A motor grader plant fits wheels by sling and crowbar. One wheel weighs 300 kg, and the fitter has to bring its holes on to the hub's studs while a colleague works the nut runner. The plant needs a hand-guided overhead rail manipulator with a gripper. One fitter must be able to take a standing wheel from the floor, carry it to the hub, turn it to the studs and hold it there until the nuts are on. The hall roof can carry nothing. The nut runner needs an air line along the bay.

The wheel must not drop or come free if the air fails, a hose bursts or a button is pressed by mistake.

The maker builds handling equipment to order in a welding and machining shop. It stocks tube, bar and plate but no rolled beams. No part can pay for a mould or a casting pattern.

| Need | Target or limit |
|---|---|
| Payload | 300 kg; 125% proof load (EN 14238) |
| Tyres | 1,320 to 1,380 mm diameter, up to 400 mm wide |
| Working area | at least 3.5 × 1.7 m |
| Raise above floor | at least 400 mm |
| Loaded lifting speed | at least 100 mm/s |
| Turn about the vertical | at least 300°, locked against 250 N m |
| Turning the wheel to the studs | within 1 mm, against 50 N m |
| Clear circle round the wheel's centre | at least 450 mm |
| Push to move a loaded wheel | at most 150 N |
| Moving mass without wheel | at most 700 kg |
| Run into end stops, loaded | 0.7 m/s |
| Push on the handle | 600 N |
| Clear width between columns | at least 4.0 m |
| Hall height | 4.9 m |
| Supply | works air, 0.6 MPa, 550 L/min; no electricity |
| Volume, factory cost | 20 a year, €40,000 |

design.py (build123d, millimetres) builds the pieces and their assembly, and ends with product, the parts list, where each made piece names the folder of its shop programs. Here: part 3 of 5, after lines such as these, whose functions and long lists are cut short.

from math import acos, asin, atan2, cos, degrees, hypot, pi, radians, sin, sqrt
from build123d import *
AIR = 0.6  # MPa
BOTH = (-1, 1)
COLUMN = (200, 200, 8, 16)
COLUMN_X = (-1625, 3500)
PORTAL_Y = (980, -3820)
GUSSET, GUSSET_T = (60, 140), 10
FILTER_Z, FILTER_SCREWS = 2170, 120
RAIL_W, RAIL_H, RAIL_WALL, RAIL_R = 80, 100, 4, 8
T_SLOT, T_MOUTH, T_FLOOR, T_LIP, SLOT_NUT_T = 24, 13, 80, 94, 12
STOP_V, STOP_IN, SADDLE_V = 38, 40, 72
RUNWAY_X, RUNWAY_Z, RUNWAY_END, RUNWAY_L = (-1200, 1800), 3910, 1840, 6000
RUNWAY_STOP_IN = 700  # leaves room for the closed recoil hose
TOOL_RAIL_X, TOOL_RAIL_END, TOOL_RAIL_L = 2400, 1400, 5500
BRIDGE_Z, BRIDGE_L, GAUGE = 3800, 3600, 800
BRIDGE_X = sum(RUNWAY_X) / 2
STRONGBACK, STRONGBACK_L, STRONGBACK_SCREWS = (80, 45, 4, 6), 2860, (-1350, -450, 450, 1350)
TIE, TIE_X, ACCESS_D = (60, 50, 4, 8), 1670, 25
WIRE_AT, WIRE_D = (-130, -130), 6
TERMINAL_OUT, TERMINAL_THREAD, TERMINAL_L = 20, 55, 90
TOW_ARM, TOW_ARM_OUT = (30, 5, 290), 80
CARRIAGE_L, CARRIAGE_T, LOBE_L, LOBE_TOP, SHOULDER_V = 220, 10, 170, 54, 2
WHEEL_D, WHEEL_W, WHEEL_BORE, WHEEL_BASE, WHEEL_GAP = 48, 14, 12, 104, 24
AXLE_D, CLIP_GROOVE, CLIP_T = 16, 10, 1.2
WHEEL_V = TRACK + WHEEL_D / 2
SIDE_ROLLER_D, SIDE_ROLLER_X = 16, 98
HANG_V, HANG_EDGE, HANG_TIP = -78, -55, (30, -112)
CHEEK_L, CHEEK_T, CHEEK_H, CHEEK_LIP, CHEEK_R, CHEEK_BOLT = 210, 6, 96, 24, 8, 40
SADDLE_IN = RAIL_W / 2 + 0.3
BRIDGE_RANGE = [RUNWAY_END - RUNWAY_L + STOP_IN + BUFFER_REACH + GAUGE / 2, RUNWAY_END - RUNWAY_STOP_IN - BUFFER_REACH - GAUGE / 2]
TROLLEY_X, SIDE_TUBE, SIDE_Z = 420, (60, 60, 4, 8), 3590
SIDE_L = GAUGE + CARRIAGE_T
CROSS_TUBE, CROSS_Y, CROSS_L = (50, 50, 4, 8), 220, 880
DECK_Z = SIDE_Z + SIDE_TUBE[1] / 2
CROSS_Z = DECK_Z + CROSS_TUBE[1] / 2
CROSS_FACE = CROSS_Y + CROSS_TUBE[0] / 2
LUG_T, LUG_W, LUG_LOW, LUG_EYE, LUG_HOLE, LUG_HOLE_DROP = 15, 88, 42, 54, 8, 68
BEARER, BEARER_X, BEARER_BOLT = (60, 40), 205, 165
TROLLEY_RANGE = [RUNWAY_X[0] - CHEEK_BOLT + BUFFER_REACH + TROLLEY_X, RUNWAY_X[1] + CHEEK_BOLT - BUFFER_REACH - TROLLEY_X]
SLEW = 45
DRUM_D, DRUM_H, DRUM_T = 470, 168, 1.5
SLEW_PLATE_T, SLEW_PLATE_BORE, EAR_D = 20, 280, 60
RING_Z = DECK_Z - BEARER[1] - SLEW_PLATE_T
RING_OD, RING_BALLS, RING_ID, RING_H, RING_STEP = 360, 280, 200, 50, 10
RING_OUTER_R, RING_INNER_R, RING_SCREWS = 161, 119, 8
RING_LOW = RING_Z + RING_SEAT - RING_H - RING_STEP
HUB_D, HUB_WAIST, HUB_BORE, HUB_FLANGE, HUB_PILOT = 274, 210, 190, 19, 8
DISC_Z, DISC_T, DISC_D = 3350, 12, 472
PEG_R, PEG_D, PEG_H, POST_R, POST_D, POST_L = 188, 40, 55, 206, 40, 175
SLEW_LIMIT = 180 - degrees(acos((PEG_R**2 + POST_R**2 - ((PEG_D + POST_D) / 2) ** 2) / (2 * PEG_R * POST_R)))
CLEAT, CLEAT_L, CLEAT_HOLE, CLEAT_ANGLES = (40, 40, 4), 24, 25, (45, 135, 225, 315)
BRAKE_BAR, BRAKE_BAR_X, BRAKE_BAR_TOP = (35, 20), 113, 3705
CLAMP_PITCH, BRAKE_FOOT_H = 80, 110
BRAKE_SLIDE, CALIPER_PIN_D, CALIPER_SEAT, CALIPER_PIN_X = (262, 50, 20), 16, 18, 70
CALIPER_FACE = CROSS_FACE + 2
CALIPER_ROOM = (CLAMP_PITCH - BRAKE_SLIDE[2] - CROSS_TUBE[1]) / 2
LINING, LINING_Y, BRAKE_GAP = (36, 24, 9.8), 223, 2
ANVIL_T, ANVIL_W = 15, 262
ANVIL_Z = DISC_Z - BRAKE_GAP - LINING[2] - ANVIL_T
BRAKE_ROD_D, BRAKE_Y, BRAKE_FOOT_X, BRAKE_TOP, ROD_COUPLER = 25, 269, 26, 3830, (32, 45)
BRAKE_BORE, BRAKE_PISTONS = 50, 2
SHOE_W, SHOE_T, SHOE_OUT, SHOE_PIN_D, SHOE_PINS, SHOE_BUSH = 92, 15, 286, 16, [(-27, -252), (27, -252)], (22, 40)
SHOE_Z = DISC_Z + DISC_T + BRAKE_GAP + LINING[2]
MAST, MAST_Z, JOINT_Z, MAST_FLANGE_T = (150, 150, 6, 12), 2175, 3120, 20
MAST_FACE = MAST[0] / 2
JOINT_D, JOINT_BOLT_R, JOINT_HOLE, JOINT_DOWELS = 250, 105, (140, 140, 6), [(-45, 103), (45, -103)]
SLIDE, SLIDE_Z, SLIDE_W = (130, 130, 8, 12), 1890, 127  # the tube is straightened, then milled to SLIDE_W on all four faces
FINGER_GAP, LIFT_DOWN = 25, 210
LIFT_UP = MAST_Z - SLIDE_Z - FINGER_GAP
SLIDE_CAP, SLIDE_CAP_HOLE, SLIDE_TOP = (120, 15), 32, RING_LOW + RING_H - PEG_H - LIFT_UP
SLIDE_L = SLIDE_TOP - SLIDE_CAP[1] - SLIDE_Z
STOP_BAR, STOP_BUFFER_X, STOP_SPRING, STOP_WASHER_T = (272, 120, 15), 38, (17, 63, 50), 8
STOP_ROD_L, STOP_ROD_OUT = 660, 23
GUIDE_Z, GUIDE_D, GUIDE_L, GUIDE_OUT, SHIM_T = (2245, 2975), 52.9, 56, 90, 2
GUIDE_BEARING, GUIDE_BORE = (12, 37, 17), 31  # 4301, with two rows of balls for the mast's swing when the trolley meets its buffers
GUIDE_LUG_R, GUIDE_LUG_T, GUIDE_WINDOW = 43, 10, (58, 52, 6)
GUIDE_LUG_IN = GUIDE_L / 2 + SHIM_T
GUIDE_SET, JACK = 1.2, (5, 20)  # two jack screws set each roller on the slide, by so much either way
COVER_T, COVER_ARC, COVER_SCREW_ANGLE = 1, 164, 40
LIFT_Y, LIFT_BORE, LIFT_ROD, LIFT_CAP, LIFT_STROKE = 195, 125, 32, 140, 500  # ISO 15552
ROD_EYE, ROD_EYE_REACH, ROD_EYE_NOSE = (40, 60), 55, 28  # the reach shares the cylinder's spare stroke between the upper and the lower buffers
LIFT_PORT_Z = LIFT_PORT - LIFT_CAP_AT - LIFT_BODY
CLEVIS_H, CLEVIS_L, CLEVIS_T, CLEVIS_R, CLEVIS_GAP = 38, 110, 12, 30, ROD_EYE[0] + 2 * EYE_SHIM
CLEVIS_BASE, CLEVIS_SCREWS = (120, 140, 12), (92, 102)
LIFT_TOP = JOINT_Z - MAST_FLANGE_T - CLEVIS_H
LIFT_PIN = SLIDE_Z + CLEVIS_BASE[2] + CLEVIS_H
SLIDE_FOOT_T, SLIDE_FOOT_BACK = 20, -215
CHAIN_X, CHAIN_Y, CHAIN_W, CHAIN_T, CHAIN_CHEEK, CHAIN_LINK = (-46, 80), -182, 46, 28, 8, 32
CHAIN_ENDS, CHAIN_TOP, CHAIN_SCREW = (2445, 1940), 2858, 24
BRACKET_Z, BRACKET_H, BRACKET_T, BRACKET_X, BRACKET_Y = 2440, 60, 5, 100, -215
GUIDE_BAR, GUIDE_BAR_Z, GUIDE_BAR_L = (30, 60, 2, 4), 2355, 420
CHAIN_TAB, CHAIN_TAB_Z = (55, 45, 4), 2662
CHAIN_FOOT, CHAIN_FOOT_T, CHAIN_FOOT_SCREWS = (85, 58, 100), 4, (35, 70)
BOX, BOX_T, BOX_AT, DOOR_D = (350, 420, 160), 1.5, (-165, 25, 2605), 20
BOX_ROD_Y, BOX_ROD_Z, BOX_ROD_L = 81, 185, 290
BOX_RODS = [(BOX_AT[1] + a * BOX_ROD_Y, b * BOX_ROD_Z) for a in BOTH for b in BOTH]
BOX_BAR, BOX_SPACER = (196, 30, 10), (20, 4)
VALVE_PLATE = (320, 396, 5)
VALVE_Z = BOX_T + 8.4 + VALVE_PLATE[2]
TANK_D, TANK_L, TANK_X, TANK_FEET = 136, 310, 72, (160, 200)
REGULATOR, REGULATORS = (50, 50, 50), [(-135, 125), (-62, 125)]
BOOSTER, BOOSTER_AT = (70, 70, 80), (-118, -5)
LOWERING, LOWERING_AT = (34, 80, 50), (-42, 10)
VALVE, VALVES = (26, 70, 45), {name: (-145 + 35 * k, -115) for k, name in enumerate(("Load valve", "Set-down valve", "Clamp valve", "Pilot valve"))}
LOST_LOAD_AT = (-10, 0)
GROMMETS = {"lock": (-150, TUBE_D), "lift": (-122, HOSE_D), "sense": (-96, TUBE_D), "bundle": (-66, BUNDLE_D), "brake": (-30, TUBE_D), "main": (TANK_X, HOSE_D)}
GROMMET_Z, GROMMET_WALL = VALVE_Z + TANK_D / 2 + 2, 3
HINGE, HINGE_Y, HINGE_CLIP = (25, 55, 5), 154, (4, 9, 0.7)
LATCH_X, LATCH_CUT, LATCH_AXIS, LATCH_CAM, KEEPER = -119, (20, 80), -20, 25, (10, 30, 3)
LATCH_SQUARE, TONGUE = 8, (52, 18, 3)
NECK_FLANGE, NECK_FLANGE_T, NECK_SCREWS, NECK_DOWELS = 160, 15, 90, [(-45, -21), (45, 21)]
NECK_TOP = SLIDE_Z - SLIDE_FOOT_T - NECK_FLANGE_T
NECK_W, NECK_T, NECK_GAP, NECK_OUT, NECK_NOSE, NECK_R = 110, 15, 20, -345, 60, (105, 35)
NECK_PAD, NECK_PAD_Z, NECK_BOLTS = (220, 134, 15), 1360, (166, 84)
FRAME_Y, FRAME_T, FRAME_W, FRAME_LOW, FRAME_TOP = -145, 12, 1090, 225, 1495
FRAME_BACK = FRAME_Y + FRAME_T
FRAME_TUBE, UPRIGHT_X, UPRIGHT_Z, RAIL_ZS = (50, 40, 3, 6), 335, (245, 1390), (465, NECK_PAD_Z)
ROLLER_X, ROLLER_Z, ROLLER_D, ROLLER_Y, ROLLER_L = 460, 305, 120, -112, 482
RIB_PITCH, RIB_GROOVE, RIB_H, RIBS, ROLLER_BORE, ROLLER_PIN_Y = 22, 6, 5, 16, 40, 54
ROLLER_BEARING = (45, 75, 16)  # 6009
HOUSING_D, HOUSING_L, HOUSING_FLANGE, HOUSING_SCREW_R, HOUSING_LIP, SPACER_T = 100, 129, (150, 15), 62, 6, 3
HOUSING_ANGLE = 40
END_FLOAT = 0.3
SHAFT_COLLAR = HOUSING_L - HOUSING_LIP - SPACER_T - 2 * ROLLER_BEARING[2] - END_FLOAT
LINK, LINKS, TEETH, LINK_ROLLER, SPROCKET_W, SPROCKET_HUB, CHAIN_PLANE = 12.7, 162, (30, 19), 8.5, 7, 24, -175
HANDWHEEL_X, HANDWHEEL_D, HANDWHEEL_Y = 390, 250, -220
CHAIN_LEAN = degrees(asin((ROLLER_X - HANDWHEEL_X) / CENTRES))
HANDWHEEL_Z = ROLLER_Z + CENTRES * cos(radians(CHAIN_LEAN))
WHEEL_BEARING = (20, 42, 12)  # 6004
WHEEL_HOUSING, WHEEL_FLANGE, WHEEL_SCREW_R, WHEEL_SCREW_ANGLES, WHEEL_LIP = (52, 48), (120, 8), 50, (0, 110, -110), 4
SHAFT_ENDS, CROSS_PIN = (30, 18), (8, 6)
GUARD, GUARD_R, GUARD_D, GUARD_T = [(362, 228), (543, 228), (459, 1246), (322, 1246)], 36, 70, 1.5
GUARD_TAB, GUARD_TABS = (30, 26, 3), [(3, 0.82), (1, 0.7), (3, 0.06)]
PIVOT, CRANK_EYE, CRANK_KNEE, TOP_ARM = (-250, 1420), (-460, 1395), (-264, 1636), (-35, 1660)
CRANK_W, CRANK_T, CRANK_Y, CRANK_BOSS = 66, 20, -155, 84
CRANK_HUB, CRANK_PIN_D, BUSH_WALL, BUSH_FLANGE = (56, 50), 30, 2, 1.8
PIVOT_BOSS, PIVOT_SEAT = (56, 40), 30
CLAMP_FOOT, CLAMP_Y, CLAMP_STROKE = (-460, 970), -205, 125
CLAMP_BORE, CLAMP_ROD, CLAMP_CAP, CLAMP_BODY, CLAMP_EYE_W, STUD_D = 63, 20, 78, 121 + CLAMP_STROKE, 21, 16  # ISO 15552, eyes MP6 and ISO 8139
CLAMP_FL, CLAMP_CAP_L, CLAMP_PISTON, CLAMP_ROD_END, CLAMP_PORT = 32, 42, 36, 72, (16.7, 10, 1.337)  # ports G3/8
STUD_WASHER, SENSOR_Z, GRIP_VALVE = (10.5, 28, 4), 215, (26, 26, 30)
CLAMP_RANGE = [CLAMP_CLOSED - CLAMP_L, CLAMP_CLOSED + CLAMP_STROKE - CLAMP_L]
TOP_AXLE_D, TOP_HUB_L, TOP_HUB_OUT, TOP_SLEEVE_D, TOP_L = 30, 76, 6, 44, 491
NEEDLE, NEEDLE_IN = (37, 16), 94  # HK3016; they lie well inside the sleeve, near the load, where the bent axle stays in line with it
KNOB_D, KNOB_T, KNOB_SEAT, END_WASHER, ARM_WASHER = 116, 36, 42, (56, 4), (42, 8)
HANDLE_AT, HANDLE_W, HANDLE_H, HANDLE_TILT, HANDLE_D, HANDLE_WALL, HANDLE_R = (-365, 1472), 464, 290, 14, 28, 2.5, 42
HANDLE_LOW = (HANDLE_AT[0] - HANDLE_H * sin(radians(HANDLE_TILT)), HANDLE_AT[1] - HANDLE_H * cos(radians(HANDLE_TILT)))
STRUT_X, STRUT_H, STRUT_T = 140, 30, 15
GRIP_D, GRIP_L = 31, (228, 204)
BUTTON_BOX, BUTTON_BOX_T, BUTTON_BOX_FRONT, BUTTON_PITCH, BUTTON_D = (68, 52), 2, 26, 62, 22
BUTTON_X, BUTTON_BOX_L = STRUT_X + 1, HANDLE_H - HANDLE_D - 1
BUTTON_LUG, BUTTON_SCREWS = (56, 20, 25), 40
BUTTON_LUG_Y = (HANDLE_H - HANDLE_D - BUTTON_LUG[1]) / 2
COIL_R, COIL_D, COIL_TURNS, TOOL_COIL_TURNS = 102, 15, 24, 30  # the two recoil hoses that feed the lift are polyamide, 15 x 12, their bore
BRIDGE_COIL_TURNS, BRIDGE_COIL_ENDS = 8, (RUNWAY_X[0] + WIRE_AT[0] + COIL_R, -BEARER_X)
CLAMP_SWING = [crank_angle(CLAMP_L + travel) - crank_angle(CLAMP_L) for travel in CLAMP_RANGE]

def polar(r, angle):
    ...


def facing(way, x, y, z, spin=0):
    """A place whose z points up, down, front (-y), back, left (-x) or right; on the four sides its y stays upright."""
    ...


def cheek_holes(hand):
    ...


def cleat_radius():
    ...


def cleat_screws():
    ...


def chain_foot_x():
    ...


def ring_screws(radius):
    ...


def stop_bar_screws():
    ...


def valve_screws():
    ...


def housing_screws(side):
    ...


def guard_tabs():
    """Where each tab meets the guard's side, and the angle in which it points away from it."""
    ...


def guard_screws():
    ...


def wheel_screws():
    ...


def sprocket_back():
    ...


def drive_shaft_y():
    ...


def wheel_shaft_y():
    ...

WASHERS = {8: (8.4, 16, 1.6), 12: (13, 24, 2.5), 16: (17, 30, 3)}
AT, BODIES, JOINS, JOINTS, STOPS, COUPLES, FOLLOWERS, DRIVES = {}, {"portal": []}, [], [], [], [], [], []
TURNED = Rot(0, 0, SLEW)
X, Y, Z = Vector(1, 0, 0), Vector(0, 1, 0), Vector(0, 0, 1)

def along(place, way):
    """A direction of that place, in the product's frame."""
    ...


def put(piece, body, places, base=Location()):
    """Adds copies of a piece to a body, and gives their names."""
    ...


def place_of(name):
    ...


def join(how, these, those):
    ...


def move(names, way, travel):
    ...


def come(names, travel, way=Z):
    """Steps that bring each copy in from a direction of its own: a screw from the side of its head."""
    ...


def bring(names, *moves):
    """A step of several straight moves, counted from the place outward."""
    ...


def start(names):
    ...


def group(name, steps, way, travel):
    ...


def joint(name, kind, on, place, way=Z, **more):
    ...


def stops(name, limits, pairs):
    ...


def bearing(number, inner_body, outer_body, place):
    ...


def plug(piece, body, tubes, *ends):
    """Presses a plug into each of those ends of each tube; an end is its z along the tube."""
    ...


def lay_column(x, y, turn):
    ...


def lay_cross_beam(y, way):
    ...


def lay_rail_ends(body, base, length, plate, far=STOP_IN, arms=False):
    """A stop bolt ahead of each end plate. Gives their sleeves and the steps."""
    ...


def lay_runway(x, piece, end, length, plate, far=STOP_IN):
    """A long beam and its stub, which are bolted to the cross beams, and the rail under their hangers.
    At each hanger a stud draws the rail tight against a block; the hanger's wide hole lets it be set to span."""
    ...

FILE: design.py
def lay_carriage(piece, body, base, guided):
    """A plate with four wheels on two axles and two buffers. Side rollers guide it in one rail of a pair; in the other it floats.
    Gives the plate, the buffers and the steps after welding."""
    plate = put(piece, body, [Pos(0, 0, -CARRIAGE_T / 2)], base)
    reach = WHEEL_GAP / 2 + WHEEL_W
    axles = put("Carriage axle", body, [Pos(s * WHEEL_BASE / 2, WHEEL_V, -reach - CLIP_T - 3.05) for s in BOTH], base)
    join("press", plate, axles)
    steps = come(axles, 70)
    for axle, s in zip(axles, BOTH):
        for side in ("up", "down"):
            seat = base * facing(side, s * WHEEL_BASE / 2, WHEEL_V, 0)
            name = f"{body} wheel {len(AT.get('Wheel', [])) + 1}"
            race = put("Wheel race", body, [Pos(0, 0, WHEEL_GAP / 2)], seat)
            wheel = put("Wheel", name, [Pos(0, 0, WHEEL_GAP / 2)], seat)
            clip = put("Wheel clip", body, [Pos(0, 0, reach + 0.02) * Rot(0, 0, 90 if side == "down" else -90)], seat)
            join("press", [axle], race)
            steps += come(race + wheel, 30) + come(clip, 25, -X)
            joint(name, "hinge", body, seat * Pos(0, 0, reach - WHEEL_W / 2))
    rollers = put("Side roller", body, [facing("back", s * SIDE_ROLLER_X, SHOULDER_V, 0) for s in BOTH] * guided, base)
    buffers = put("Buffer", body, [facing("left", -LOBE_L / 2, STOP_V, 0), facing("right", LOBE_L / 2, STOP_V, 0)], base)
    return plate, buffers, steps + come(rollers, 70) + come(buffers, 40)


def lay_slot_screws(places):
    washers = put("Slot washer", "bridge", places)
    screws = put("Slot screw", "bridge", [place * Pos(0, 0, WASHERS[12][2]) for place in places])
    return come(washers, 80) + come(screws, 80)


def lay_bridge_rail(y):
    """A bridge rail with its strongback, the trolley's carriages in it, and a saddle near each end."""
    base = facing("right", BRIDGE_X, y, BRIDGE_Z)
    track = put("Bridge rail", "bridge", [base])
    nuts = put("Slot nut", "bridge", [Pos(0, T_LIP, z) for z in (-TIE_X, *STRONGBACK_SCREWS, TIE_X)], base)
    steps = start(track) + [s for nut in nuts for s in move([nut], X, BRIDGE_L)]
    trolley_buffers, bridge_buffers, sleeves = [], [], []
    for s in BOTH:
        plate, buffers, fitting = lay_carriage("Trolley carriage", "trolley", facing("front", s * TROLLEY_X, y, BRIDGE_Z), guided=y < 0)
        steps += group(plate[0], start(plate) + fitting, X, BRIDGE_L)
        trolley_buffers += buffers
    for s, x in zip(BOTH, RUNWAY_X):
        plate, buffers, fitting = lay_carriage("Bridge carriage", "bridge", facing("right", x, y, RUNWAY_Z), guided=s < 0)
        names = ("Left cheek", "Right cheek")[::-s]
        cheeks = put(names[0], "bridge", [facing("front", x, y - SADDLE_IN, BRIDGE_Z)]) + put(names[1], "bridge", [facing("back", x, y + SADDLE_IN, BRIDGE_Z)])
        join("weld", plate, cheeks)
        sleeves += put("Stop sleeve", "bridge", [facing("front", x + s * CHEEK_BOLT, y, BRIDGE_Z + STOP_V)])
        steps += move(sleeves[-1:], X * s, 350) + group(plate[0], start(plate) + move(cheeks, -Z, 130) + fitting, X * s, 500)
        bolts = put("Saddle bolt", "bridge", [facing("front", x + u, y - SADDLE_IN - CHEEK_T, BRIDGE_Z + v) for u, v in cheek_holes(s)])
        nuts = put("Lock nut M12", "bridge", [facing("back", x + u, y + SADDLE_IN + CHEEK_T, BRIDGE_Z + v) for u, v in cheek_holes(s)])
        steps += come(bolts, 130) + come(nuts, 40)
        bridge_buffers += buffers
    back = put("Strongback", "bridge", [Pos(0, RAIL_H + STRONGBACK[1] / 2, 0)], base)
    steps += move(back, Z, 60) + lay_slot_screws([base * facing("back", 0, RAIL_H + STRONGBACK[2], z) for z in STRONGBACK_SCREWS])
    steps += plug("Strongback plug", "bridge", back, -STRONGBACK_L / 2, STRONGBACK_L / 2)
    steps += lay_rail_ends("bridge", base, BRIDGE_L, "End plate", arms=y > 0)[1]
    return dict(steps=group(track[0], steps, Z, 200), trolley_buffers=trolley_buffers, bridge_buffers=bridge_buffers, sleeves=sleeves)


def lay_portal_and_bridge():
    steps = [step for y in PORTAL_Y for x, turn in zip(COLUMN_X, (0, 180)) for step in lay_column(x, y, turn)]
    steps += lay_cross_beam(PORTAL_Y[0], Z)
    runways = [lay_runway(RUNWAY_X[0], "Runway rail", RUNWAY_END, RUNWAY_L, "Wire plate", RUNWAY_STOP_IN),
               lay_runway(RUNWAY_X[1], "Runway rail", RUNWAY_END, RUNWAY_L, "End plate", RUNWAY_STOP_IN),
               lay_runway(TOOL_RAIL_X, "Tool rail", TOOL_RAIL_END, TOOL_RAIL_L, "Wire plate")]
    steps += [s for r in runways for s in r["raising"]] + lay_cross_beam(PORTAL_Y[1], -Y) + [s for r in runways for s in r["hanging"]]
    # Bridge and trolley are pushed by hand and have no brake: they stay put because the rails are levelled by their blocks.
    joint("bridge", "slide", "portal", Pos(RUNWAY_X[0], 0, RUNWAY_Z + WHEEL_V), Y, range=BRIDGE_RANGE)
    joint("trolley", "slide", "bridge", Pos(0, -GAUGE / 2, BRIDGE_Z + WHEEL_V), X, range=TROLLEY_RANGE)
    front, rear = (lay_bridge_rail(s * GAUGE / 2) for s in BOTH)
    ties = put("Bridge tie", "bridge", [facing("front", BRIDGE_X + s * TIE_X, 0, BRIDGE_Z + RAIL_H + TIE[1] / 2) for s in BOTH])
    screwing = lay_slot_screws([Pos(BRIDGE_X + a * TIE_X, b * GAUGE / 2, BRIDGE_Z + RAIL_H + TIE[2]) for a in BOTH for b in BOTH])
    plugs = plug("Tie plug", "bridge", ties, *[s * (GAUGE + RAIL_W) / 2 for s in BOTH])
    steps += group("bridge", front["steps"] + rear["steps"] + move(ties, Z, 60) + screwing + plugs, Y, RUNWAY_END + GAUGE)
    stops("bridge", BRIDGE_RANGE, [[front["bridge_buffers"][0], runways[0]["sleeves"][1]], [rear["bridge_buffers"][1], runways[0]["sleeves"][0]]])
    stops("trolley", TROLLEY_RANGE, [[front["trolley_buffers"][k], front["sleeves"][k]] for k in (0, -1)])
    wall = facing("front", COLUMN_X[0], PORTAL_Y[0] - COLUMN[1] / 2, FILTER_Z)
    air = put("Filter regulator", "portal", [wall]) + put("Small screw", "portal", [Pos(s * FILTER_SCREWS / 2, 0, 3) for s in BOTH], wall)
    return steps + [s for r in runways for s in r["closing"]] + come(air[:1], 100) + come(air[1:], 100)


def lay_trolley():
    sides = put("Side tube", "trolley", [facing("front", s * TROLLEY_X, 0, SIDE_Z) for s in BOTH])
    crosses = put("Cross tube", "trolley", [facing("right", 0, s * CROSS_Y, CROSS_Z) for s in BOTH])
    bearers = put("Bearer", "trolley", [Pos(s * BEARER_X, 0, DECK_Z - BEARER[1]) for s in BOTH])
    corners = [facing(way, a * TROLLEY_X, b * SIDE_L / 2, SIDE_Z) for a in BOTH for b, way in zip(BOTH, ("front", "back"))]
    lugs = put("Trolley lug", "trolley", corners)
    tow = put("Tow arm", "trolley", [facing("back", BRIDGE_COIL_ENDS[1], CROSS_FACE - CROSS_TUBE[0], DECK_Z + CROSS_TUBE[1] + TOW_ARM[1] / 2)])
    join("weld", crosses, sides + bearers)
    join("weld", crosses[1:], tow)
    join("weld", sides[:1], lugs[:2])
    join("weld", sides[1:], lugs[2:])
    eyes = [c * Pos(0, BRIDGE_Z + HANG_V - SIDE_Z, 0) for c in corners]
    washers = put("Hanging washer", "trolley", [e * Pos(0, 0, LUG_T) for e in eyes])
    bolts = put("Hanging bolt", "trolley", [e * Pos(0, 0, LUG_T + WASHERS[16][2]) for e in eyes])
    nuts = put("Lock nut M16", "trolley", [e * facing("down", 0, 0, -CARRIAGE_T) for e in eyes])
    frame = start(crosses) + move(sides + bearers, -Z, 80) + move(tow, Z, 40) + come(lugs, 40) + plug("Cross plug", "trolley", crosses, -CROSS_L / 2, CROSS_L / 2)
    return group("trolley frame", frame, -Z, 300) + come(washers, 30) + come(bolts, 70) + come(nuts, 40)


def lay_slew():
    """Gives the steps of the slew unit, and those of the brake disc."""
    ring_top = RING_LOW + RING_H
    plate = put("Slew plate", "trolley", [Pos(0, 0, RING_Z)])
    ring = put("Slew ring outer", "trolley", [Pos(0, 0, RING_LOW)]) + put("Slew ring inner", "slew", [Pos(0, 0, RING_LOW)], TURNED)
    outer = put("Flange screw", "trolley", [Pos(*p, RING_Z + SLEW_PLATE_T) for p in ring_screws(RING_OUTER_R)])
    hub = put("Slew hub", "slew", [Pos(0, 0, DISC_Z + DISC_T - HUB_PILOT)], TURNED)
    flanges = put("Upper hub flange", "slew", [Pos(0, 0, RING_LOW - HUB_FLANGE)], TURNED) + put("Lower hub flange", "slew", [facing("down", 0, 0, DISC_Z + DISC_T + HUB_FLANGE)], TURNED)
    join("weld", hub, flanges)
    bar = put("Stop bar", "slew", [Pos(0, 0, ring_top)], TURNED)
    buffers = put("Lift buffer", "slew", [facing("down", s * STOP_BUFFER_X, 0, ring_top) for s in BOTH], TURNED)
    inner = put("Ring screw", "slew", [Pos(*p, ring_top) for p in ring_screws(RING_INNER_R) if p not in stop_bar_screws()], TURNED)
    inner += put("Stop bar screw", "slew", [Pos(*p, ring_top + STOP_BAR[2]) for p in stop_bar_screws()], TURNED)
    drum = put("Drum", "trolley", [Pos(0, 0, RING_Z - DRUM_H)])
    cleats = put("Drum cleat", "trolley", [Rot(0, 0, a) * facing("front", cleat_radius(), 0, RING_Z, 180) for a in CLEAT_ANGLES])
    join("weld", drum, cleats)
    screws = put("Drum screw", "trolley", [Pos(*p, RING_Z + SLEW_PLATE_T) for p in cleat_screws()])
    bolts = put("Bearer screw", "trolley", [facing("down", a * BEARER_X, b * BEARER_BOLT, RING_Z) for a in BOTH for b in BOTH])
    post = put("Stop post", "trolley", [facing("down", POST_R, 0, RING_Z)])
    post_screw = put("Post screw", "trolley", [Pos(POST_R, 0, DECK_Z)])
    disc = put("Brake disc", "slew", [Pos(0, 0, DISC_Z)], TURNED)
    peg = put("Slew buffer", "slew", [Pos(-PEG_R, 0, DISC_Z + DISC_T)], TURNED)
    limits = [s * SLEW_LIMIT - SLEW for s in BOTH]
    joint("slew", "hinge", "trolley", Pos(0, 0, RING_LOW + RING_H / 2), range=limits, holds_by="hand")  # pushed round by hand; the two brakes lock it
    stops("slew", limits, [peg + post] * 2)
    bench = start(plate) + move(ring, -Z, 250) + come(outer, 60)
    bench += group("hub", start(hub) + move(flanges[:1], Z, 40) + move(flanges[1:], -Z, 40), -Z, 200)
    bench += group("stop bar", start(bar) + come(buffers, 30), Z, 110) + come(inner, 110)
    bench += group("drum", start(drum) + move(cleats, Z, 60), -Z, 260) + come(screws, 50)
    steps = group("slew unit", bench, -Z, 350) + come(bolts, 260) + come(post, 260) + come(post_screw, 110)
    return steps, group("disc", start(disc) + come(peg, 30), -Z, 120)

def lay_brake(side, base):
    """A floating caliper. Its cylinder pushes a lined shoe down on the disc's rim, and so lifts the caliper on its pins until the anvil's lining
    meets the rim from below. Gives the steps of the caliper, of the shoe and of the anvil."""
    name, caliper, bar_y = f"{side} brake", f"{side} caliper", -CALIPER_FACE - BRAKE_BAR[1] / 2
    tube = [f"Cross tube-{1 + (side == 'rear')}"]
    posts = put("Caliper pin", "trolley", [Pos(s * CALIPER_PIN_X, -CROSS_Y, DECK_Z - BRAKE_SLIDE[2] - CALIPER_ROOM) for s in BOTH], base)
    slides = put("Brake slide", caliper, [Pos(0, -CROSS_Y, CROSS_Z + s * CLAMP_PITCH / 2) for s in BOTH], base)
    bars = put("Brake bar", caliper, [Pos(s * BRAKE_BAR_X, bar_y, ANVIL_Z + ANVIL_T) for s in BOTH], base)
    xs = [s * x for x in (BRAKE_BAR_X, BRAKE_FOOT_X) for s in BOTH]
    screws = put("Caliper screw", caliper, [facing("front", x, -CALIPER_FACE - BRAKE_BAR[1], CROSS_Z + s * CLAMP_PITCH / 2) for x in xs for s in BOTH], base)
    unit = put("Brake cylinder", caliper, [Pos(0, -BRAKE_Y, CROSS_Z)], base) + put("Brake rod", name, [Pos(0, -BRAKE_Y, SHOE_Z + SHOE_T)], base)
    shoe = put("Brake shoe", name, [Pos(0, 0, SHOE_Z)], base)
    bushes = put("Shoe bush", name, [facing("down", x, y, SHOE_Z + SHOE_T) for x, y in SHOE_PINS], base)
    anvil = put("Brake anvil", caliper, [Pos(0, 0, ANVIL_Z)], base)
    upper = put("Brake lining", name, [Pos(0, -LINING_Y, SHOE_Z - LINING[2])], base)
    lower = put("Brake lining", caliper, [Pos(0, -LINING_Y, ANVIL_Z + ANVIL_T)], base)
    pins = put("Shoe pin", caliper, [Pos(x, y, ANVIL_Z) for x, y in SHOE_PINS], base)
    below = put("Anvil screw", caliper, [facing("down", s * BRAKE_BAR_X, bar_y, ANVIL_Z) for s in BOTH], base)
    join("glue", shoe, upper)
    join("glue", anvil, lower)
    join("press", tube, posts)
    join("press", shoe, bushes)
    join("press", anvil, pins)
    joint(caliper, "slide", "trolley", base * Pos(0, -CROSS_Y, CROSS_Z), range=[0, BRAKE_GAP])
    joint(name, "slide", caliper, base * Pos(0, -BRAKE_Y, CROSS_Z), -Z, range=[0, 2 * BRAKE_GAP])
    FOLLOWERS.append({"joint": caliper, "between": upper + ["Brake disc-1"], "toward": -1})
    stops(caliper, [0, BRAKE_GAP], [[slides[1], posts[0]], lower + ["Brake disc-1"]])
    stops(name, [0, 2 * BRAKE_GAP], [unit, upper + ["Brake disc-1"]])
    push = round(AIR * pi * (BRAKE_PISTONS * BRAKE_BORE**2 - BRAKE_ROD_D**2) / 4)
    DRIVES.append({"joint": name, "by": unit, "rated": push, "peak": push, "speed": 20})
    out = along(base, -Y)
    return (move(posts, Z, 110) + move(slides[1:], Z, 50) + move(slides[:1], -Z, 50) + move(unit + bars, out, 60) + come(screws, 60),
            group(f"{name} shoe", start(shoe) + come(bushes, 50) + move(upper, -Z, 20), -Z, 60),
            group(f"{name} anvil", start(anvil) + move(pins, Z, 90) + move(lower, Z, 20), -Z, 100) + come(below, 50))


def lay_guide(base, lugs):
    """One roller of the lift's guide, between two lugs, under its cover."""
    axis, outside = base * Pos(GUIDE_OUT - MAST_FACE, 0, 0), GUIDE_LUG_IN + GUIDE_LUG_T
    name = f"guide roller {len(AT.get('Guide roller', [])) + 1}"
    lugs += put("Guide lug", "slew", [Pos(0, 0, -outside), Pos(0, 0, GUIDE_LUG_IN)], base)
    roller = put("Guide roller", name, [Pos(0, 0, -GUIDE_L / 2)], axis)
    steps = start(roller)
    for side in ("up", "down"):
        rings = bearing("4301", "slew", name, axis * facing(side, 0, 0, 0) * Pos(0, 0, GUIDE_L / 2 - GUIDE_BEARING[2]))
        join("press", roller, rings[1:])
        steps += come(rings, 25)
        if side == "up":
            steps += come(put("Guide spacer", "slew", [Pos(0, 0, GUIDE_BEARING[2] - GUIDE_L / 2)], axis), 60, -Z)
    shims = put("Guide shim", "slew", [Pos(0, 0, -GUIDE_LUG_IN), Pos(0, 0, GUIDE_L / 2)], axis)
    axle = put("Guide axle", "slew", [Pos(0, 0, outside)], axis)
    nut = put("Lock nut M12", "slew", [facing("down", 0, 0, -outside)], axis)
    cover = put("Guide cover", "slew", [base])
    middles = [s * (outside - GUIDE_LUG_T / 2) for s in BOTH]
    jacks = put("Jack screw", "slew", [facing("right", GUIDE_BEARING[0] / 2 + JACK[1], 0, z) for z in middles], axis)
    screws = put("Cover screw", "slew", [Rot(0, 0, COVER_SCREW_ANGLE) * facing("right", GUIDE_LUG_R + COVER_T, 0, z) for z in middles], base)
    joint(name, "hinge", "slew", axis)
    COUPLES.append({"follows": name, "drive": "lift", "between": roller + ["Slide tube-1"], "friction": True})
    out = along(base, X)
    return group(name, steps, out, 70) + move(shims, out, 60) + come(axle, 120) + come(jacks, 30) + come(nut, 30) + move(cover, out, 60) + come(screws, 20)


def lay_clevis(body, z, spin):
    """Two lugs that a screw clamps on an eye of the lift cylinder. Gives the lugs and the steps of the screw."""
    pin, outside = z + CLEVIS_H * cos(radians(spin)), CLEVIS_GAP / 2 + CLEVIS_T
    lugs = put("Clevis lug", body, [facing("right", x, LIFT_Y, z, spin) for x in (-outside, CLEVIS_GAP / 2)], TURNED)
    screw = put("Clevis screw", body, [facing("left", -outside, LIFT_Y, pin)], TURNED)
    nut = put("Lock nut M20", body, [facing("right", outside, LIFT_Y, pin)], TURNED)
    return lugs, come(screw, 110) + come(nut, 50)


def lay_stop_rod():
    """Hangs from the stop bar, inside the slide. The slide's cap lands on its buffer; screwing it up or down sets the lift's lowest place."""
    top, seat = RING_LOW + RING_H + STOP_BAR[2], SLIDE_TOP - SLIDE_CAP[1] - LIFT_DOWN
    low = seat - STOP_SPRING[2]
    rod = put("Stop rod", "slew", [Pos(0, 0, top + STOP_ROD_OUT)], TURNED)
    below = [put(piece, "slew", [place], TURNED) for piece, place in (
        ("Stop nut", Pos(0, 0, seat)), ("Stop spring", Pos(0, 0, low)), ("Stop washer", Pos(0, 0, low - STOP_WASHER_T)), ("Lock nut M16", facing("down", 0, 0, low - STOP_WASHER_T)))]
    nut = put("Lock nut M16", "slew", [Pos(0, 0, top)], TURNED)
    bench = start(rod) + [s for names in below for s in move(names, -Z, 120)]
    return group("stop rod", bench, -Z, top + STOP_ROD_OUT - NECK_TOP) + come(nut, 40)


def lay_mast():
    t, right, back = MAST_FLANGE_T, along(TURNED, X), along(TURNED, Y)
    head = [put(piece, "slew", [Pos(0, 0, z)], TURNED) for piece, z in (("Head flange", DISC_Z - t), ("Head tube", JOINT_Z + t), ("Joint flange", JOINT_Z))]
    join("weld", head[1], head[0] + head[2])
    bolts = put("Head bolt", "slew", [facing("down", *polar(RING_INNER_R, 90 * k), DISC_Z - t) for k in range(4)], TURNED)
    steps = group("mast head", start(head[1]) + move(head[0], Z, 40) + move(head[2], -Z, 40), -Z, 100)
    steps += [s for k, bolt in enumerate(bolts) for s in bring([bolt], -Z * 70, along(TURNED, polar(120, 90 * k)))]

    tube = put("Mast tube", "slew", [Pos(0, 0, MAST_Z)], TURNED)
    flange = put("Mast flange", "slew", [Pos(0, 0, JOINT_Z - t)], TURNED)
    top_lugs, top_pinning = lay_clevis("slew", JOINT_Z - t, 180)
    guide_lugs = []
    guides = [s for z in GUIDE_Z for k in range(4) for s in lay_guide(TURNED * Rot(0, 0, 90 * k) * facing("front", MAST_FACE, 0, z), guide_lugs)]
    bracket = put("Chain bracket", "slew", [Pos(0, 0, BRACKET_Z)], TURNED)
    guide_x = BRACKET_X + BRACKET_T + GUIDE_BAR[0] / 2
    guide = put("Chain guide", "slew", [Pos(guide_x, CHAIN_Y, GUIDE_BAR_Z)], TURNED)
    tab = put("Chain tab", "slew", [facing("back", guide_x - 5 - CHAIN_TAB[0] / 2, CHAIN_Y + GUIDE_BAR[1] / 2, CHAIN_TAB_Z)], TURNED)
    dowels = put("Mast dowel", "slew", [Pos(x, y, JOINT_Z - 16) for x, y in JOINT_DOWELS], TURNED)
    screws = put("Mast screw", "slew", [facing("down", *polar(JOINT_BOLT_R, 90 * k), JOINT_Z - t) for k in range(4)], TURNED)
    join("weld", tube, flange + guide_lugs + bracket)
    join("weld", flange, top_lugs)
    join("weld", guide, bracket + tab)
    join("press", flange, dowels)
    welding = start(tube) + move(flange, Z, 40) + move(top_lugs, -Z, 90) + come(guide_lugs, 60, X)
    welding += group("chain bracket", start(guide) + move(tab, back, 20) + move(bracket, -right, 100), -back, 100) + move(dowels, Z, 40)
    steps += group("mast", welding, -Z, 100) + come(screws, 70) + plug("Guide plug", "slew", guide, 0, GUIDE_BAR_L)

    slide = put("Slide tube", "lift", [Pos(0, 0, SLIDE_Z)], TURNED)
    foot = put("Slide foot", "lift", [Pos(0, 0, SLIDE_Z - SLIDE_FOOT_T)], TURNED)
    cap = put("Slide cap", "lift", [Pos(0, 0, SLIDE_Z + SLIDE_L)], TURNED)
    join("weld", slide, foot + cap)
    base = put("Clevis base", "lift", [Pos(0, LIFT_Y, SLIDE_Z)], TURNED)
    low_lugs, low_pinning = lay_clevis("lift", SLIDE_Z + CLEVIS_BASE[2], 0)
    join("weld", base, low_lugs)
    screws = put("Clevis base screw", "lift", GridLocations(*CLEVIS_SCREWS, 2, 2).locations, TURNED * Pos(0, LIFT_Y, SLIDE_Z + CLEVIS_BASE[2]))
    angle = put("Chain foot", "lift", [Pos(chain_foot_x(), CHAIN_Y, SLIDE_Z)], TURNED)
    small = put("Cleat screw", "lift", [Pos(chain_foot_x() - x, CHAIN_Y, SLIDE_Z + CHAIN_FOOT_T) for x in CHAIN_FOOT_SCREWS], TURNED)
    bench = start(foot) + move(slide, Z, 40) + move(cap, Z, 40) + group("clevis", start(base) + move(low_lugs, Z, 90), Z, 40) + come(screws, 100) + move(angle, Z, 40) + come(small, 130)
    steps += group("slide", bench, -Z, SLIDE_L) + lay_stop_rod() + guides

    # The cylinder can swing a little on its ball eye; here its barrel moves with the mast and its rod with the slide
    unit = put("Lift barrel", "slew", [Pos(0, LIFT_Y, LIFT_TOP)], TURNED) + put("Lift rod", "lift", [Pos(0, LIFT_Y, LIFT_PIN)], TURNED)
    bushes = put("Eye bush", "slew", [facing(way, s * CLEVIS_GAP / 2, LIFT_Y, LIFT_TOP) for s, way in zip(BOTH, ("right", "left"))], TURNED)
    rod_eye = put("Rod eye", "lift", [Pos(0, LIFT_Y, LIFT_PIN)], TURNED)
    shims = put("Eye shim", "lift", [facing("right", x, LIFT_Y, LIFT_PIN) for x in (-CLEVIS_GAP / 2, ROD_EYE[0] / 2)], TURNED)
    steps += group("lift cylinder", start(unit) + come(bushes, 30, -Z) + move(rod_eye, -Z, 60), back, 200) + move(shims, back, 80)
    valve = put("Lock valve", "slew", [facing("left", -LIFT_CAP / 2, LIFT_Y, LIFT_TOP + LIFT_PORT_Z)], TURNED)
    joint("lift", "slide", "slew", TURNED * Pos(0, 0, sum(GUIDE_Z) / 2), range=[-LIFT_DOWN, LIFT_UP])
    stops("lift", [-LIFT_DOWN, LIFT_UP], [cap + ["Stop spring-1"], cap + ["Lift buffer-1"]])
    pull = round(AIR * pi * (LIFT_BORE**2 - LIFT_ROD**2) / 4)
    DRIVES.append({"joint": "lift", "by": unit, "rated": pull, "peak": pull, "speed": 150})
    chain, screws = [], []
    for piece, body, x, z, wall in zip(("Fixed chain run", "Moving chain run"), ("slew", "lift"), CHAIN_X, CHAIN_ENDS, (BRACKET_T, CHAIN_FOOT_T)):
        chain += put(piece, body, [Pos(x, CHAIN_Y, z)], TURNED)
        screws += put("Chain screw", body, [facing("left", x - CHAIN_T / 2 - wall, CHAIN_Y + s * (CHAIN_W - CHAIN_CHEEK) / 2, z + CHAIN_SCREW) for s in BOTH], TURNED)
    return steps + top_pinning + low_pinning + come(valve, 60) + move(chain, -back, 100) + come(screws, 30)


BOX_PLACE = TURNED * facing("left", *BOX_AT)


def lay_box():
    base, out = BOX_PLACE, along(BOX_PLACE, Z)
    near, far = BOX_AT[0] + MAST_FACE, BOX_AT[0] - MAST_FACE - BOX_BAR[2]
    at_rods = lambda z, way="up": [facing(way, x, y, z) for x, y in BOX_RODS]
    bars = put("Box bar", "slew", [Pos(BOX_AT[1], s * BOX_ROD_Z, z) for z in (near, far) for s in BOTH], base)
    rods = put("Box rod", "slew", at_rods(VALVE_Z + 11), base)
    spacers = put("Box spacer", "slew", at_rods(near + BOX_BAR[2]), base)
    nuts = [put("Box nut", "slew", places, base) for places in (at_rods(far, "down"), at_rods(BOX_T), at_rods(VALVE_Z))]
    body = put("Box body", "slew", [base])
    keeper = put("Latch keeper", "slew", [Pos(BOX_T - BOX[0] / 2, LATCH_AXIS, BOX[2] + DOOR_D - LATCH_CAM + 0.3)], base)
    door = put("Box door", "door", [facing("down", 0, 0, BOX[2] + DOOR_D)], base)
    hinges = [Pos(BOX[0] / 2 + HINGE[2], s * HINGE_Y, BOX[2]) for s in BOTH]
    fixed, swinging = put("Hinge leaf", "slew", hinges, base), put("Door leaf", "door", hinges, base)
    clips = put("Hinge clip", "slew", [hinge * facing("back", 0, HINGE[1] / 2 + 0.32, 0) for hinge in hinges], base)
    join("weld", body, keeper + fixed)
    join("weld", door, swinging)
    lock = base * Pos(LATCH_X, 0, BOX[2] + DOOR_D)
    latch = put("Latch housing", "door", [lock]) + put("Latch handle", "latch", [Pos(0, LATCH_AXIS, 0)], lock)
    tongue = put("Latch tongue", "latch", [Pos(0, LATCH_AXIS, -LATCH_CAM - TONGUE[2])], lock)
    small = put("Small screw", "latch", [facing("down", 0, LATCH_AXIS, -LATCH_CAM - TONGUE[2])], lock)
    join("snap", door, latch[:1])
    grommets = [put(f"Grommet {d}", "slew", [facing("back", x, -BOX[1] / 2, GROMMET_Z)], base)[0] for x, d in GROMMETS.values()]
    join("snap", body, grommets)
    plate = put("Valve plate", "slew", [Pos(0, 0, VALVE_Z - VALVE_PLATE[2])], base)
    top = base * Pos(0, 0, VALVE_Z)
    units = put("Reservoir", "slew", [Pos(TANK_X, 0)], top) + put("Balance regulator", "slew", [Pos(at) for at in REGULATORS], top)
    for piece, at in {"Volume booster": BOOSTER_AT, "Lowering valve": LOWERING_AT, "Lost-load valve": LOST_LOAD_AT, **VALVES}.items():
        units += put(piece, "slew", [Pos(at)], top)
    screws = put("Plate screw", "slew", [Pos(x, y, 3) for x, y in valve_screws()], top)
    joint("door", "hinge", "slew", base * hinges[0], Y, range=[0, 180], after={"latch": -90}, holds_by="hand")
    joint("latch", "hinge", "door", lock * Pos(0, LATCH_AXIS, 0), holds_by=latch)  # it turns a quarter, between stops inside the unit
    stops("door", [0, 180], [door + body, [swinging[0], fixed[0]]])
    steps = move(bars[:2], out, 60) + move(bars[2:], -out, 60) + move(rods, out, 320) + come(nuts[0], 30) + move(spacers, out, 140)
    side = along(base, X)
    steps += group("box", start(body) + move(keeper, out, 30) + move(fixed, side, 30) + move(grommets, -Z, 20), out, 100) + come(nuts[1], 190)
    steps += group("valves", start(plate) + come(units, 40) + come(screws, 170), out, 200) + come(nuts[2], 190)
    bench = start(door) + move(swinging, side, 30) + move(latch, out, 50) + move(tongue, -out, 20) + come(small, 30)
    return steps + [{"group": "door", "steps": bench}] + bring(["@door"], Z * 34, out * 60) + come(clips, 20, -X)


def lay_neck():
    flange = put("Neck flange", "lift", [Pos(0, 0, NECK_TOP)], TURNED)
    side = NECK_GAP / 2 + NECK_T
    plates = put("Neck plate", "lift", [facing("right", x, 0, NECK_TOP) for x in (-side, NECK_GAP / 2)], TURNED)
    web = put("Neck web", "lift", [facing("right", -NECK_GAP / 2, 0, NECK_TOP)], TURNED)
    gussets = put("Neck gusset", "lift", [facing(way, s * side, s * GUSSET_T / 2, NECK_TOP) for s, way in zip(BOTH, ("back", "front"))], TURNED)
    pad = put("Neck pad", "lift", [facing("front", 0, FRAME_Y, NECK_PAD_Z)], TURNED)
    dowels = put("Neck dowel", "lift", [Pos(x, y, NECK_TOP + 2) for x, y in NECK_DOWELS], TURNED)
    screws = put("Flange screw", "lift", [facing("down", a * NECK_SCREWS / 2, b * NECK_SCREWS / 2, NECK_TOP) for a in BOTH for b in BOTH], TURNED)
    join("weld", plates, web + flange + pad)
    join("weld", flange, gussets)
    join("press", flange, dowels)
    for plate, gusset in zip(plates, gussets):
        join("weld", [plate], [gusset])
    sides = group("neck sides", start(plates[:1]) + come(web, 40) + come(plates[1:], 40), -Z, 60)
    return group("neck", start(flange) + sides + come(gussets, 80, X) + come(pad, 40, -Z) + move(dowels, Z, 40), -Z, 100) + come(screws, 130)


def behind(x, y, z, spin=0):
    return TURNED * facing("back", x, y, z, spin)


def before(x, y, z, spin=0):
    return TURNED * facing("front", x, y, z, spin)


def cross_pin(piece, body, place, length, shaft):
    pin = put(piece, body, [place * facing("right", -length / 2, 0, 0)])
    join("press", pin, shaft)
    return come(pin, length + 30)


def lay_roller(side, name):
    """A ribbed roller on a shaft that runs in two bearings, in a housing behind the frame plate."""
    x, seat, width = side * ROLLER_X, FRAME_BACK + SPACER_T, ROLLER_BEARING[2]
    housing = put("Roller housing", "lift", [behind(x, FRAME_BACK, ROLLER_Z, 180 - HOUSING_ANGLE)])
    shaft = put("Drive shaft", name, [behind(x, drive_shaft_y(), ROLLER_Z)]) if side > 0 else put("Idler shaft", name, [behind(x, seat, ROLLER_Z)])
    rings = [bearing("6009", name, "lift", behind(x, y, ROLLER_Z)) for y in (seat, seat + width + SHAFT_COLLAR)]
    join("press", shaft, [rings[0][0], rings[1][0]])
    spacer = put("Bearing spacer", "lift", [behind(x, FRAME_BACK, ROLLER_Z)])
    roller = put("Tyre roller", name, [behind(x, ROLLER_Y, ROLLER_Z)])
    screws = put("Housing screw", "lift", [before(p.X, FRAME_Y, p.Y) for p in housing_screws(side)])
    joint(name, "hinge", "lift", behind(x, seat + width, ROLLER_Z))
    back = along(TURNED, Y)
    steps = start(housing) + group(f"{name} shaft", start(shaft) + move(rings[0], -back, 130) + move(rings[1], back, 420), -back, 520) + move(spacer, -back, 120)
    steps += move(roller, back, ROLLER_L + 20) + cross_pin("Roller pin", name, behind(x, ROLLER_PIN_Y, ROLLER_Z), 100, shaft)
    return group(name, steps, back, 150) + come(screws, 40)


def lay_handwheel():
    x, z, back = HANDWHEEL_X, HANDWHEEL_Z, along(TURNED, Y)
    face = FRAME_Y - WHEEL_FLANGE[1]
    housing = put("Wheel housing", "lift", [behind(x, face, z)])
    shaft = put("Wheel shaft", "handwheel", [behind(x, wheel_shaft_y(), z)])
    rings = [bearing("6004", "handwheel", "lift", behind(x, y, z)) for y in (face, FRAME_Y + WHEEL_HOUSING[1] - WHEEL_LIP - WHEEL_BEARING[2] - END_FLOAT)]
    join("press", shaft, [rings[0][0], rings[1][0]])
    cap = put("Bearing cap", "lift", [before(x, face, z)])
    seats = [behind(x + u, FRAME_BACK, z + v) for u, v in wheel_screws()]
    washers = put("Cap washer", "lift", seats)
    screws = put("Cap screw", "lift", [seat * Pos(0, 0, WASHERS[8][2]) for seat in seats])
    steps = move(housing, -back, 80) + group("wheel shaft", start(shaft) + move(rings[0], -back, 130) + move(rings[1], back, 30), -back, 80) + come(cap, 130) + come(washers, 60) + come(screws, 60)
    sprockets = []
    for k, (piece, body, at, on) in enumerate((("Roller sprocket", "driven roller", (ROLLER_X, ROLLER_Z), ["Drive shaft-1"]), ("Wheel sprocket", "handwheel", (x, z), shaft))):
        place = before(at[0], sprocket_back(), at[1])
        sprockets += put(piece, body, [place])
        steps += come(sprockets[-1:], 100) + cross_pin(f"Spring pin {CROSS_PIN[k]}", body, place * Pos(0, 0, SPROCKET_HUB), (50, 40)[k], on)
    chain = put("Roller chain", "lift", [before(ROLLER_X, CHAIN_PLANE, ROLLER_Z, CHAIN_LEAN)])
    skirt = put("Guard skirt", "lift", [before(0, FRAME_Y, 0)])
    front = put("Guard face", "lift", [before(0, FRAME_Y - GUARD_D + GUARD_T, 0)])
    tabs = put("Guard tab", "lift", [before(at.X, FRAME_Y, at.Y, angle) for at, angle in guard_tabs()])
    join("weld", skirt, front + tabs)
    small = put("Small screw", "lift", [before(p.X, FRAME_Y - GUARD_TAB[2], p.Y) for p in guard_screws()])
    wheel = put("Handwheel", "handwheel", [before(x, HANDWHEEL_Y, z)])
    joint("handwheel", "hinge", "lift", behind(x, FRAME_BACK, z), holds_by="hand")
    COUPLES.append({"follows": "driven roller", "drive": "handwheel", "between": sprockets, "belt": chain[0]})
    # The chain is laid round both sprockets and closed by its connecting link, which is drawn like the others
    steps += [{"put": chain, "in_place": "wound"}] + group("guard", start(skirt) + come(front, 30) + come(tabs, 40, X), -back, 140) + come(small, 100)
    return steps + come(wheel, 60) + cross_pin("Spring pin 6", "handwheel", before(x, HANDWHEEL_Y - 10, z), 40, shaft)


def lay_clamp():
    (px, pz), (ax, az), back = PIVOT, TOP_ARM, along(TURNED, Y)
    front, hub_y = CRANK_Y - CRANK_T, FRAME_Y - 2
    crank = put("Bell crank", "clamp", [before(px, CRANK_Y, pz)])
    hub = put("Crank hub", "clamp", [before(px, hub_y, pz)])
    bushes = put("Crank bush", "clamp", [before(px, hub_y + BUSH_FLANGE, pz), behind(px, hub_y - CRANK_HUB[1] - BUSH_FLANGE, pz)])
    join("weld", crank, hub)
    join("press", hub, bushes)
    root = front - TOP_HUB_OUT
    socket = put("Top hub", "clamp", [behind(ax, root, az)])
    axle = put("Top axle", "clamp", [behind(ax, root, az)])
    join("weld", crank, socket)
    join("press", socket, axle)
    sleeve_y = root + TOP_HUB_L + 0.5
    sleeve = put("Top sleeve", "top roller", [behind(ax, sleeve_y, az)])
    liners = put("Needle bearing", "top roller", [behind(ax, sleeve_y + NEEDLE_IN, az), before(ax, sleeve_y + TOP_L - NEEDLE_IN, az)])
    knob = put("Top knob", "top roller", [before(ax, sleeve_y + TOP_L, az)])
    join("press", sleeve, liners + knob)
    ends = [before(ax, root, az), behind(ax, sleeve_y + TOP_L + 0.5, az)]
    washers = put("Arm washer", "clamp", ends[:1]) + put("End washer", "clamp", ends[1:])
    screws = put("Arm screw", "clamp", [e * Pos(0, 0, t) for e, t in zip(ends, (ARM_WASHER[1], END_WASHER[1]))])
    bench = start(crank) + move(hub + socket, -back, 90) + come(bushes, 40, -Z) + come(axle, 90)
    bench += group("top roller", start(sleeve) + come(liners, NEEDLE_IN + 30, -Z) + move(knob, back, 60), back, TOP_L + 20) + come(washers, 20) + come(screws, 50)
    pin = put("Crank pin", "lift", [before(px, FRAME_Y + PIVOT_SEAT, pz)])
    screw = put("Arm screw", "lift", [behind(px, FRAME_Y + PIVOT_BOSS[1], pz)])
    steps = group("crank", bench, Z, 200) + come(pin, 110) + come(screw, 50)

    eyes = [(CLAMP_FOOT, "lift", FRAME_Y, "Foot"), (CRANK_EYE, "clamp", front, "Rod")]
    studs = [put(f"{end} stud", body, [before(x, y, z)])[0] for (x, z), body, y, end in eyes]
    outside = CLAMP_Y - CLAMP_EYE_W / 2 - 0.2
    washers = [put("Stud washer", body, [before(x, outside, z)])[0] for (x, z), body, _, _ in eyes]
    screws = [put(f"{end} stud screw", body, [before(x, outside - STUD_WASHER[2], z)])[0] for (x, z), body, _, end in eyes]
    unit = put("Clamp barrel", "clamp barrel", [Pos(CLAMP_FOOT[0], CLAMP_Y, CLAMP_FOOT[1])], TURNED) + put("Clamp rod", "clamp rod", [Pos(CRANK_EYE[0], CLAMP_Y, CRANK_EYE[1])], TURNED)
    valve = put("Grip valve", "clamp barrel", [facing("right", CLAMP_CAP / 2, 0, CLAMP_FL + 20)], place_of(unit[0]))
    joint("clamp", "hinge", "lift", behind(px, CRANK_Y - CRANK_T / 2, pz), range=CLAMP_SWING)
    joint("top roller", "hinge", "clamp", behind(ax, sleeve_y + TOP_L / 2, az))
    joint("clamp barrel", "hinge", "lift", behind(CLAMP_FOOT[0], CLAMP_Y, CLAMP_FOOT[1]))
    joint("clamp rod", "slide", "clamp barrel", TURNED * Pos(CLAMP_FOOT[0], CLAMP_Y, CLAMP_FOOT[1] + 200), range=CLAMP_RANGE)
    stops("clamp rod", CLAMP_RANGE, [unit] * 2)
    push = round(AIR * pi * CLAMP_BORE**2 / 4)
    DRIVES.append({"joint": "clamp rod", "by": unit, "rated": push, "peak": push, "speed": 50})
    return steps + come(studs, 40) + group("clamp cylinder", start(unit) + come(valve, 30), -back, 80) + come(washers, 30) + come(screws, 110)


HANDLE_PLACE = TURNED * Pos(0, (HANDLE_AT[0] + HANDLE_LOW[0]) / 2, (HANDLE_AT[1] + HANDLE_LOW[1]) / 2) * Rot(90 - HANDLE_TILT, 0, 0)


def lay_handle():
    base, back = HANDLE_PLACE, along(TURNED, Y)
    bows = put("Handle bow", "lift", [Rot(0, 0, 180), Location()], base)
    boxes = put("Button box", "lift", [Pos(s * BUTTON_X, 0, 0) for s in BOTH], base)
    struts = [put(piece, "lift", [facing("left", s * STRUT_X + STRUT_T / 2, FRAME_Y, z) for s in BOTH], TURNED) for piece, (_, z) in (("Upper strut", HANDLE_AT), ("Lower strut", HANDLE_LOW))]
    lugs = [put("Button lug", "lift", [Pos(a * BUTTON_X, b * BUTTON_LUG_Y, BUTTON_BOX_FRONT - BUTTON_BOX_T) for b in BOTH], base) for a in BOTH]
    corners = GridLocations(BUTTON_SCREWS, 2 * BUTTON_LUG_Y, 2, 2).locations
    small = put("Cover screw", "lift", [Pos(a * BUTTON_X, 0, BUTTON_BOX_FRONT) * corner for a in BOTH for corner in corners], base)
    join("weld", bows[:1], bows[1:])
    for k in range(2):
        join("weld", [bows[k]], lugs[k] + [struts[0][k], struts[1][k]])
    seats = [Pos(a * BUTTON_X, b * BUTTON_PITCH, BUTTON_BOX_FRONT) for a in BOTH for b in (-1, 0, 1)]
    # Left hand: enable, load, brake. Right hand: clamp, release, stop. Only brake and stop latch.
    buttons = put("Button", "lift", seats[:2] + seats[3:5], base) + put("Latching button", "lift", seats[2:3], base) + put("Stop button", "lift", seats[5:], base)
    nuts = put("Button nut", "lift", [s * facing("down", 0, 0, -BUTTON_BOX_T) for s in seats], base)
    grips = put("Long grip", "lift", [facing("right", -GRIP_L[0] / 2, s * HANDLE_H / 2, 0) for s in BOTH], base)
    grips += put("Short grip", "lift", [facing("back", s * HANDLE_W / 2, -GRIP_L[1] / 2, 0) for s in BOTH], base)
    for grip, bow in zip(grips, bows * 2):
        join("glue", [grip], [bow])
    screws = put("Strut screw", "lift", [behind(s * STRUT_X, FRAME_BACK, z) for s in BOTH for _, z in (HANDLE_AT, HANDLE_LOW)])
    halves = [s for k in range(2) for s in group(f"handle half {k + 1}", start([bows[k]]) + come(lugs[k], 60) + move([struts[0][k], struts[1][k]], back, 60), along(base, X) * (2 * k - 1), 100)]
    bench = halves + come(boxes, 70) + come(small, 20) + come(buttons, 60) + come(nuts, 60) + [{"put": grips, "in_place": "wound"}]
    return group("handle", bench, -back, 350) + come(screws, 50)


def lay_gripper():
    back, tube_y = along(TURNED, Y), FRAME_BACK + FRAME_TUBE[1] / 2
    plate = put("Frame plate", "lift", [before(0, FRAME_BACK, 0)])
    uprights = put("Frame upright", "lift", [Pos(s * UPRIGHT_X, tube_y, UPRIGHT_Z[0]) for s in BOTH], TURNED)
    rails = put("Frame rail", "lift", [facing("right", 0, tube_y, z, 90) for z in RAIL_ZS], TURNED)
    boss = put("Pivot boss", "lift", [behind(PIVOT[0], FRAME_Y, PIVOT[1])])
    join("weld", plate, uprights + rails + boss)
    join("weld", uprights, rails)
    steps = start(plate) + move(boss, back, 60) + move(uprights, back, 60) + move(rails, back, 60)
    steps += plug("Upright plug", "lift", uprights, 0, UPRIGHT_Z[1] - UPRIGHT_Z[0])
    steps += lay_roller(-1, "idler roller") + lay_roller(1, "driven roller") + lay_handwheel() + lay_clamp()
    corners = [(a * NECK_BOLTS[0] / 2, NECK_PAD_Z + b * NECK_BOLTS[1] / 2) for a in BOTH for b in BOTH]
    bolts = put("Hanging bolt", "lift", [before(x, FRAME_Y - NECK_PAD[2], z) for x, z in corners])
    nuts = put("Lock nut M16", "lift", [behind(x, FRAME_BACK, z) for x, z in corners])
    return group("gripper", steps, back, 800) + come(bolts, 80) + come(nuts, 50) + lay_handle()


def lay_out():
    steps = lay_portal_and_bridge() + lay_trolley()
    slew, disc = lay_slew()
    mast = lay_mast()
    calipers, shoes, anvils = (a + b for a, b in zip(lay_brake("front", Location()), lay_brake("rear", Rot(0, 0, 180))))
    return steps + calipers + slew + shoes + disc + mast + anvils + lay_box() + lay_neck() + lay_gripper()


# Air lines. Where one line starts on another there is a push-in tee

BLACK_HOSE, RED_HOSE, WIRE = "black plastic", "#e5361c plastic", "zinc steel"


def on(body, place, *corners):
    return [(body, (place * Pos(c)).position) for c in corners]


def bent(corners, radius):
    """Straight runs between the corners, and a bend of that radius at each of them."""
    ways = [(b - a).normalized() for (_, a), (_, b) in zip(corners, corners[1:])]
    through = [(*corners[0], ways[0])]
    for (body, at), into, out in zip(corners[1:], ways, ways[1:]):
        reach = radius * (out - into).length / (out + into).length
        through += [(body, at - into * reach, into), (body, at + out * reach, out)] if reach > 1 else [(body, at, out)]
    return through + [(*corners[-1], ways[-1])]


def cable(d, finish, through):
    kept = [p for p, q in zip(through, through[1:]) if (p[1] - q[1]).length > 1] + through[-1:]
    return {"d": d, "finish": finish, "through": [[body, [round(v, 1) for v in at], [round(v, 3) for v in way]] for body, at, way in kept]}


def hose(d, corners, radius=0):
    return cable(d, BLACK_HOSE, bent(corners, radius or 3.3 * d))


def tie(body, place, *corners):
    """A cable tie round those corners."""
    middle = (Vector(corners[0]) + corners[-1]) / 2
    return cable(2, PALE, bent(on(body, place, middle, *corners, middle), 7))


def coil(place, length, turns, bodies, finish, spread=1, d=COIL_D):
    """A recoil hose about the place's z, which starts on its x; spread opens the turns toward the end.
    Its turns slide on their wire; here one half moves with each end."""
    through = []
    for k in range(round(4 * turns) + 1):
        share, (u, v) = k / (4 * turns), polar(COIL_R, 90 * k)
        lead = length * (1 + 2 * (spread - 1) * share) / spread / (2 * pi * turns)
        z = length * share * (1 + (spread - 1) * share) / spread
        through.append((bodies[share > 0.5], (place * Pos(u, v, z)).position, along(place, Vector(-v, u, lead).normalized())))
    return cable(d, finish, through)


def lay_wires():
    """A wire rope between each pair of terminals."""
    ends = [(body, (place_of(name) * Pos(0, 0, TERMINAL_OUT - TERMINAL_L)).position) for body, names in BODIES.items() for name in names if name.startswith("Wire terminal")]
    return [cable(WIRE_D, WIRE, bent(pair, 0)) for pair in zip(ends[::2], ends[1::2])]
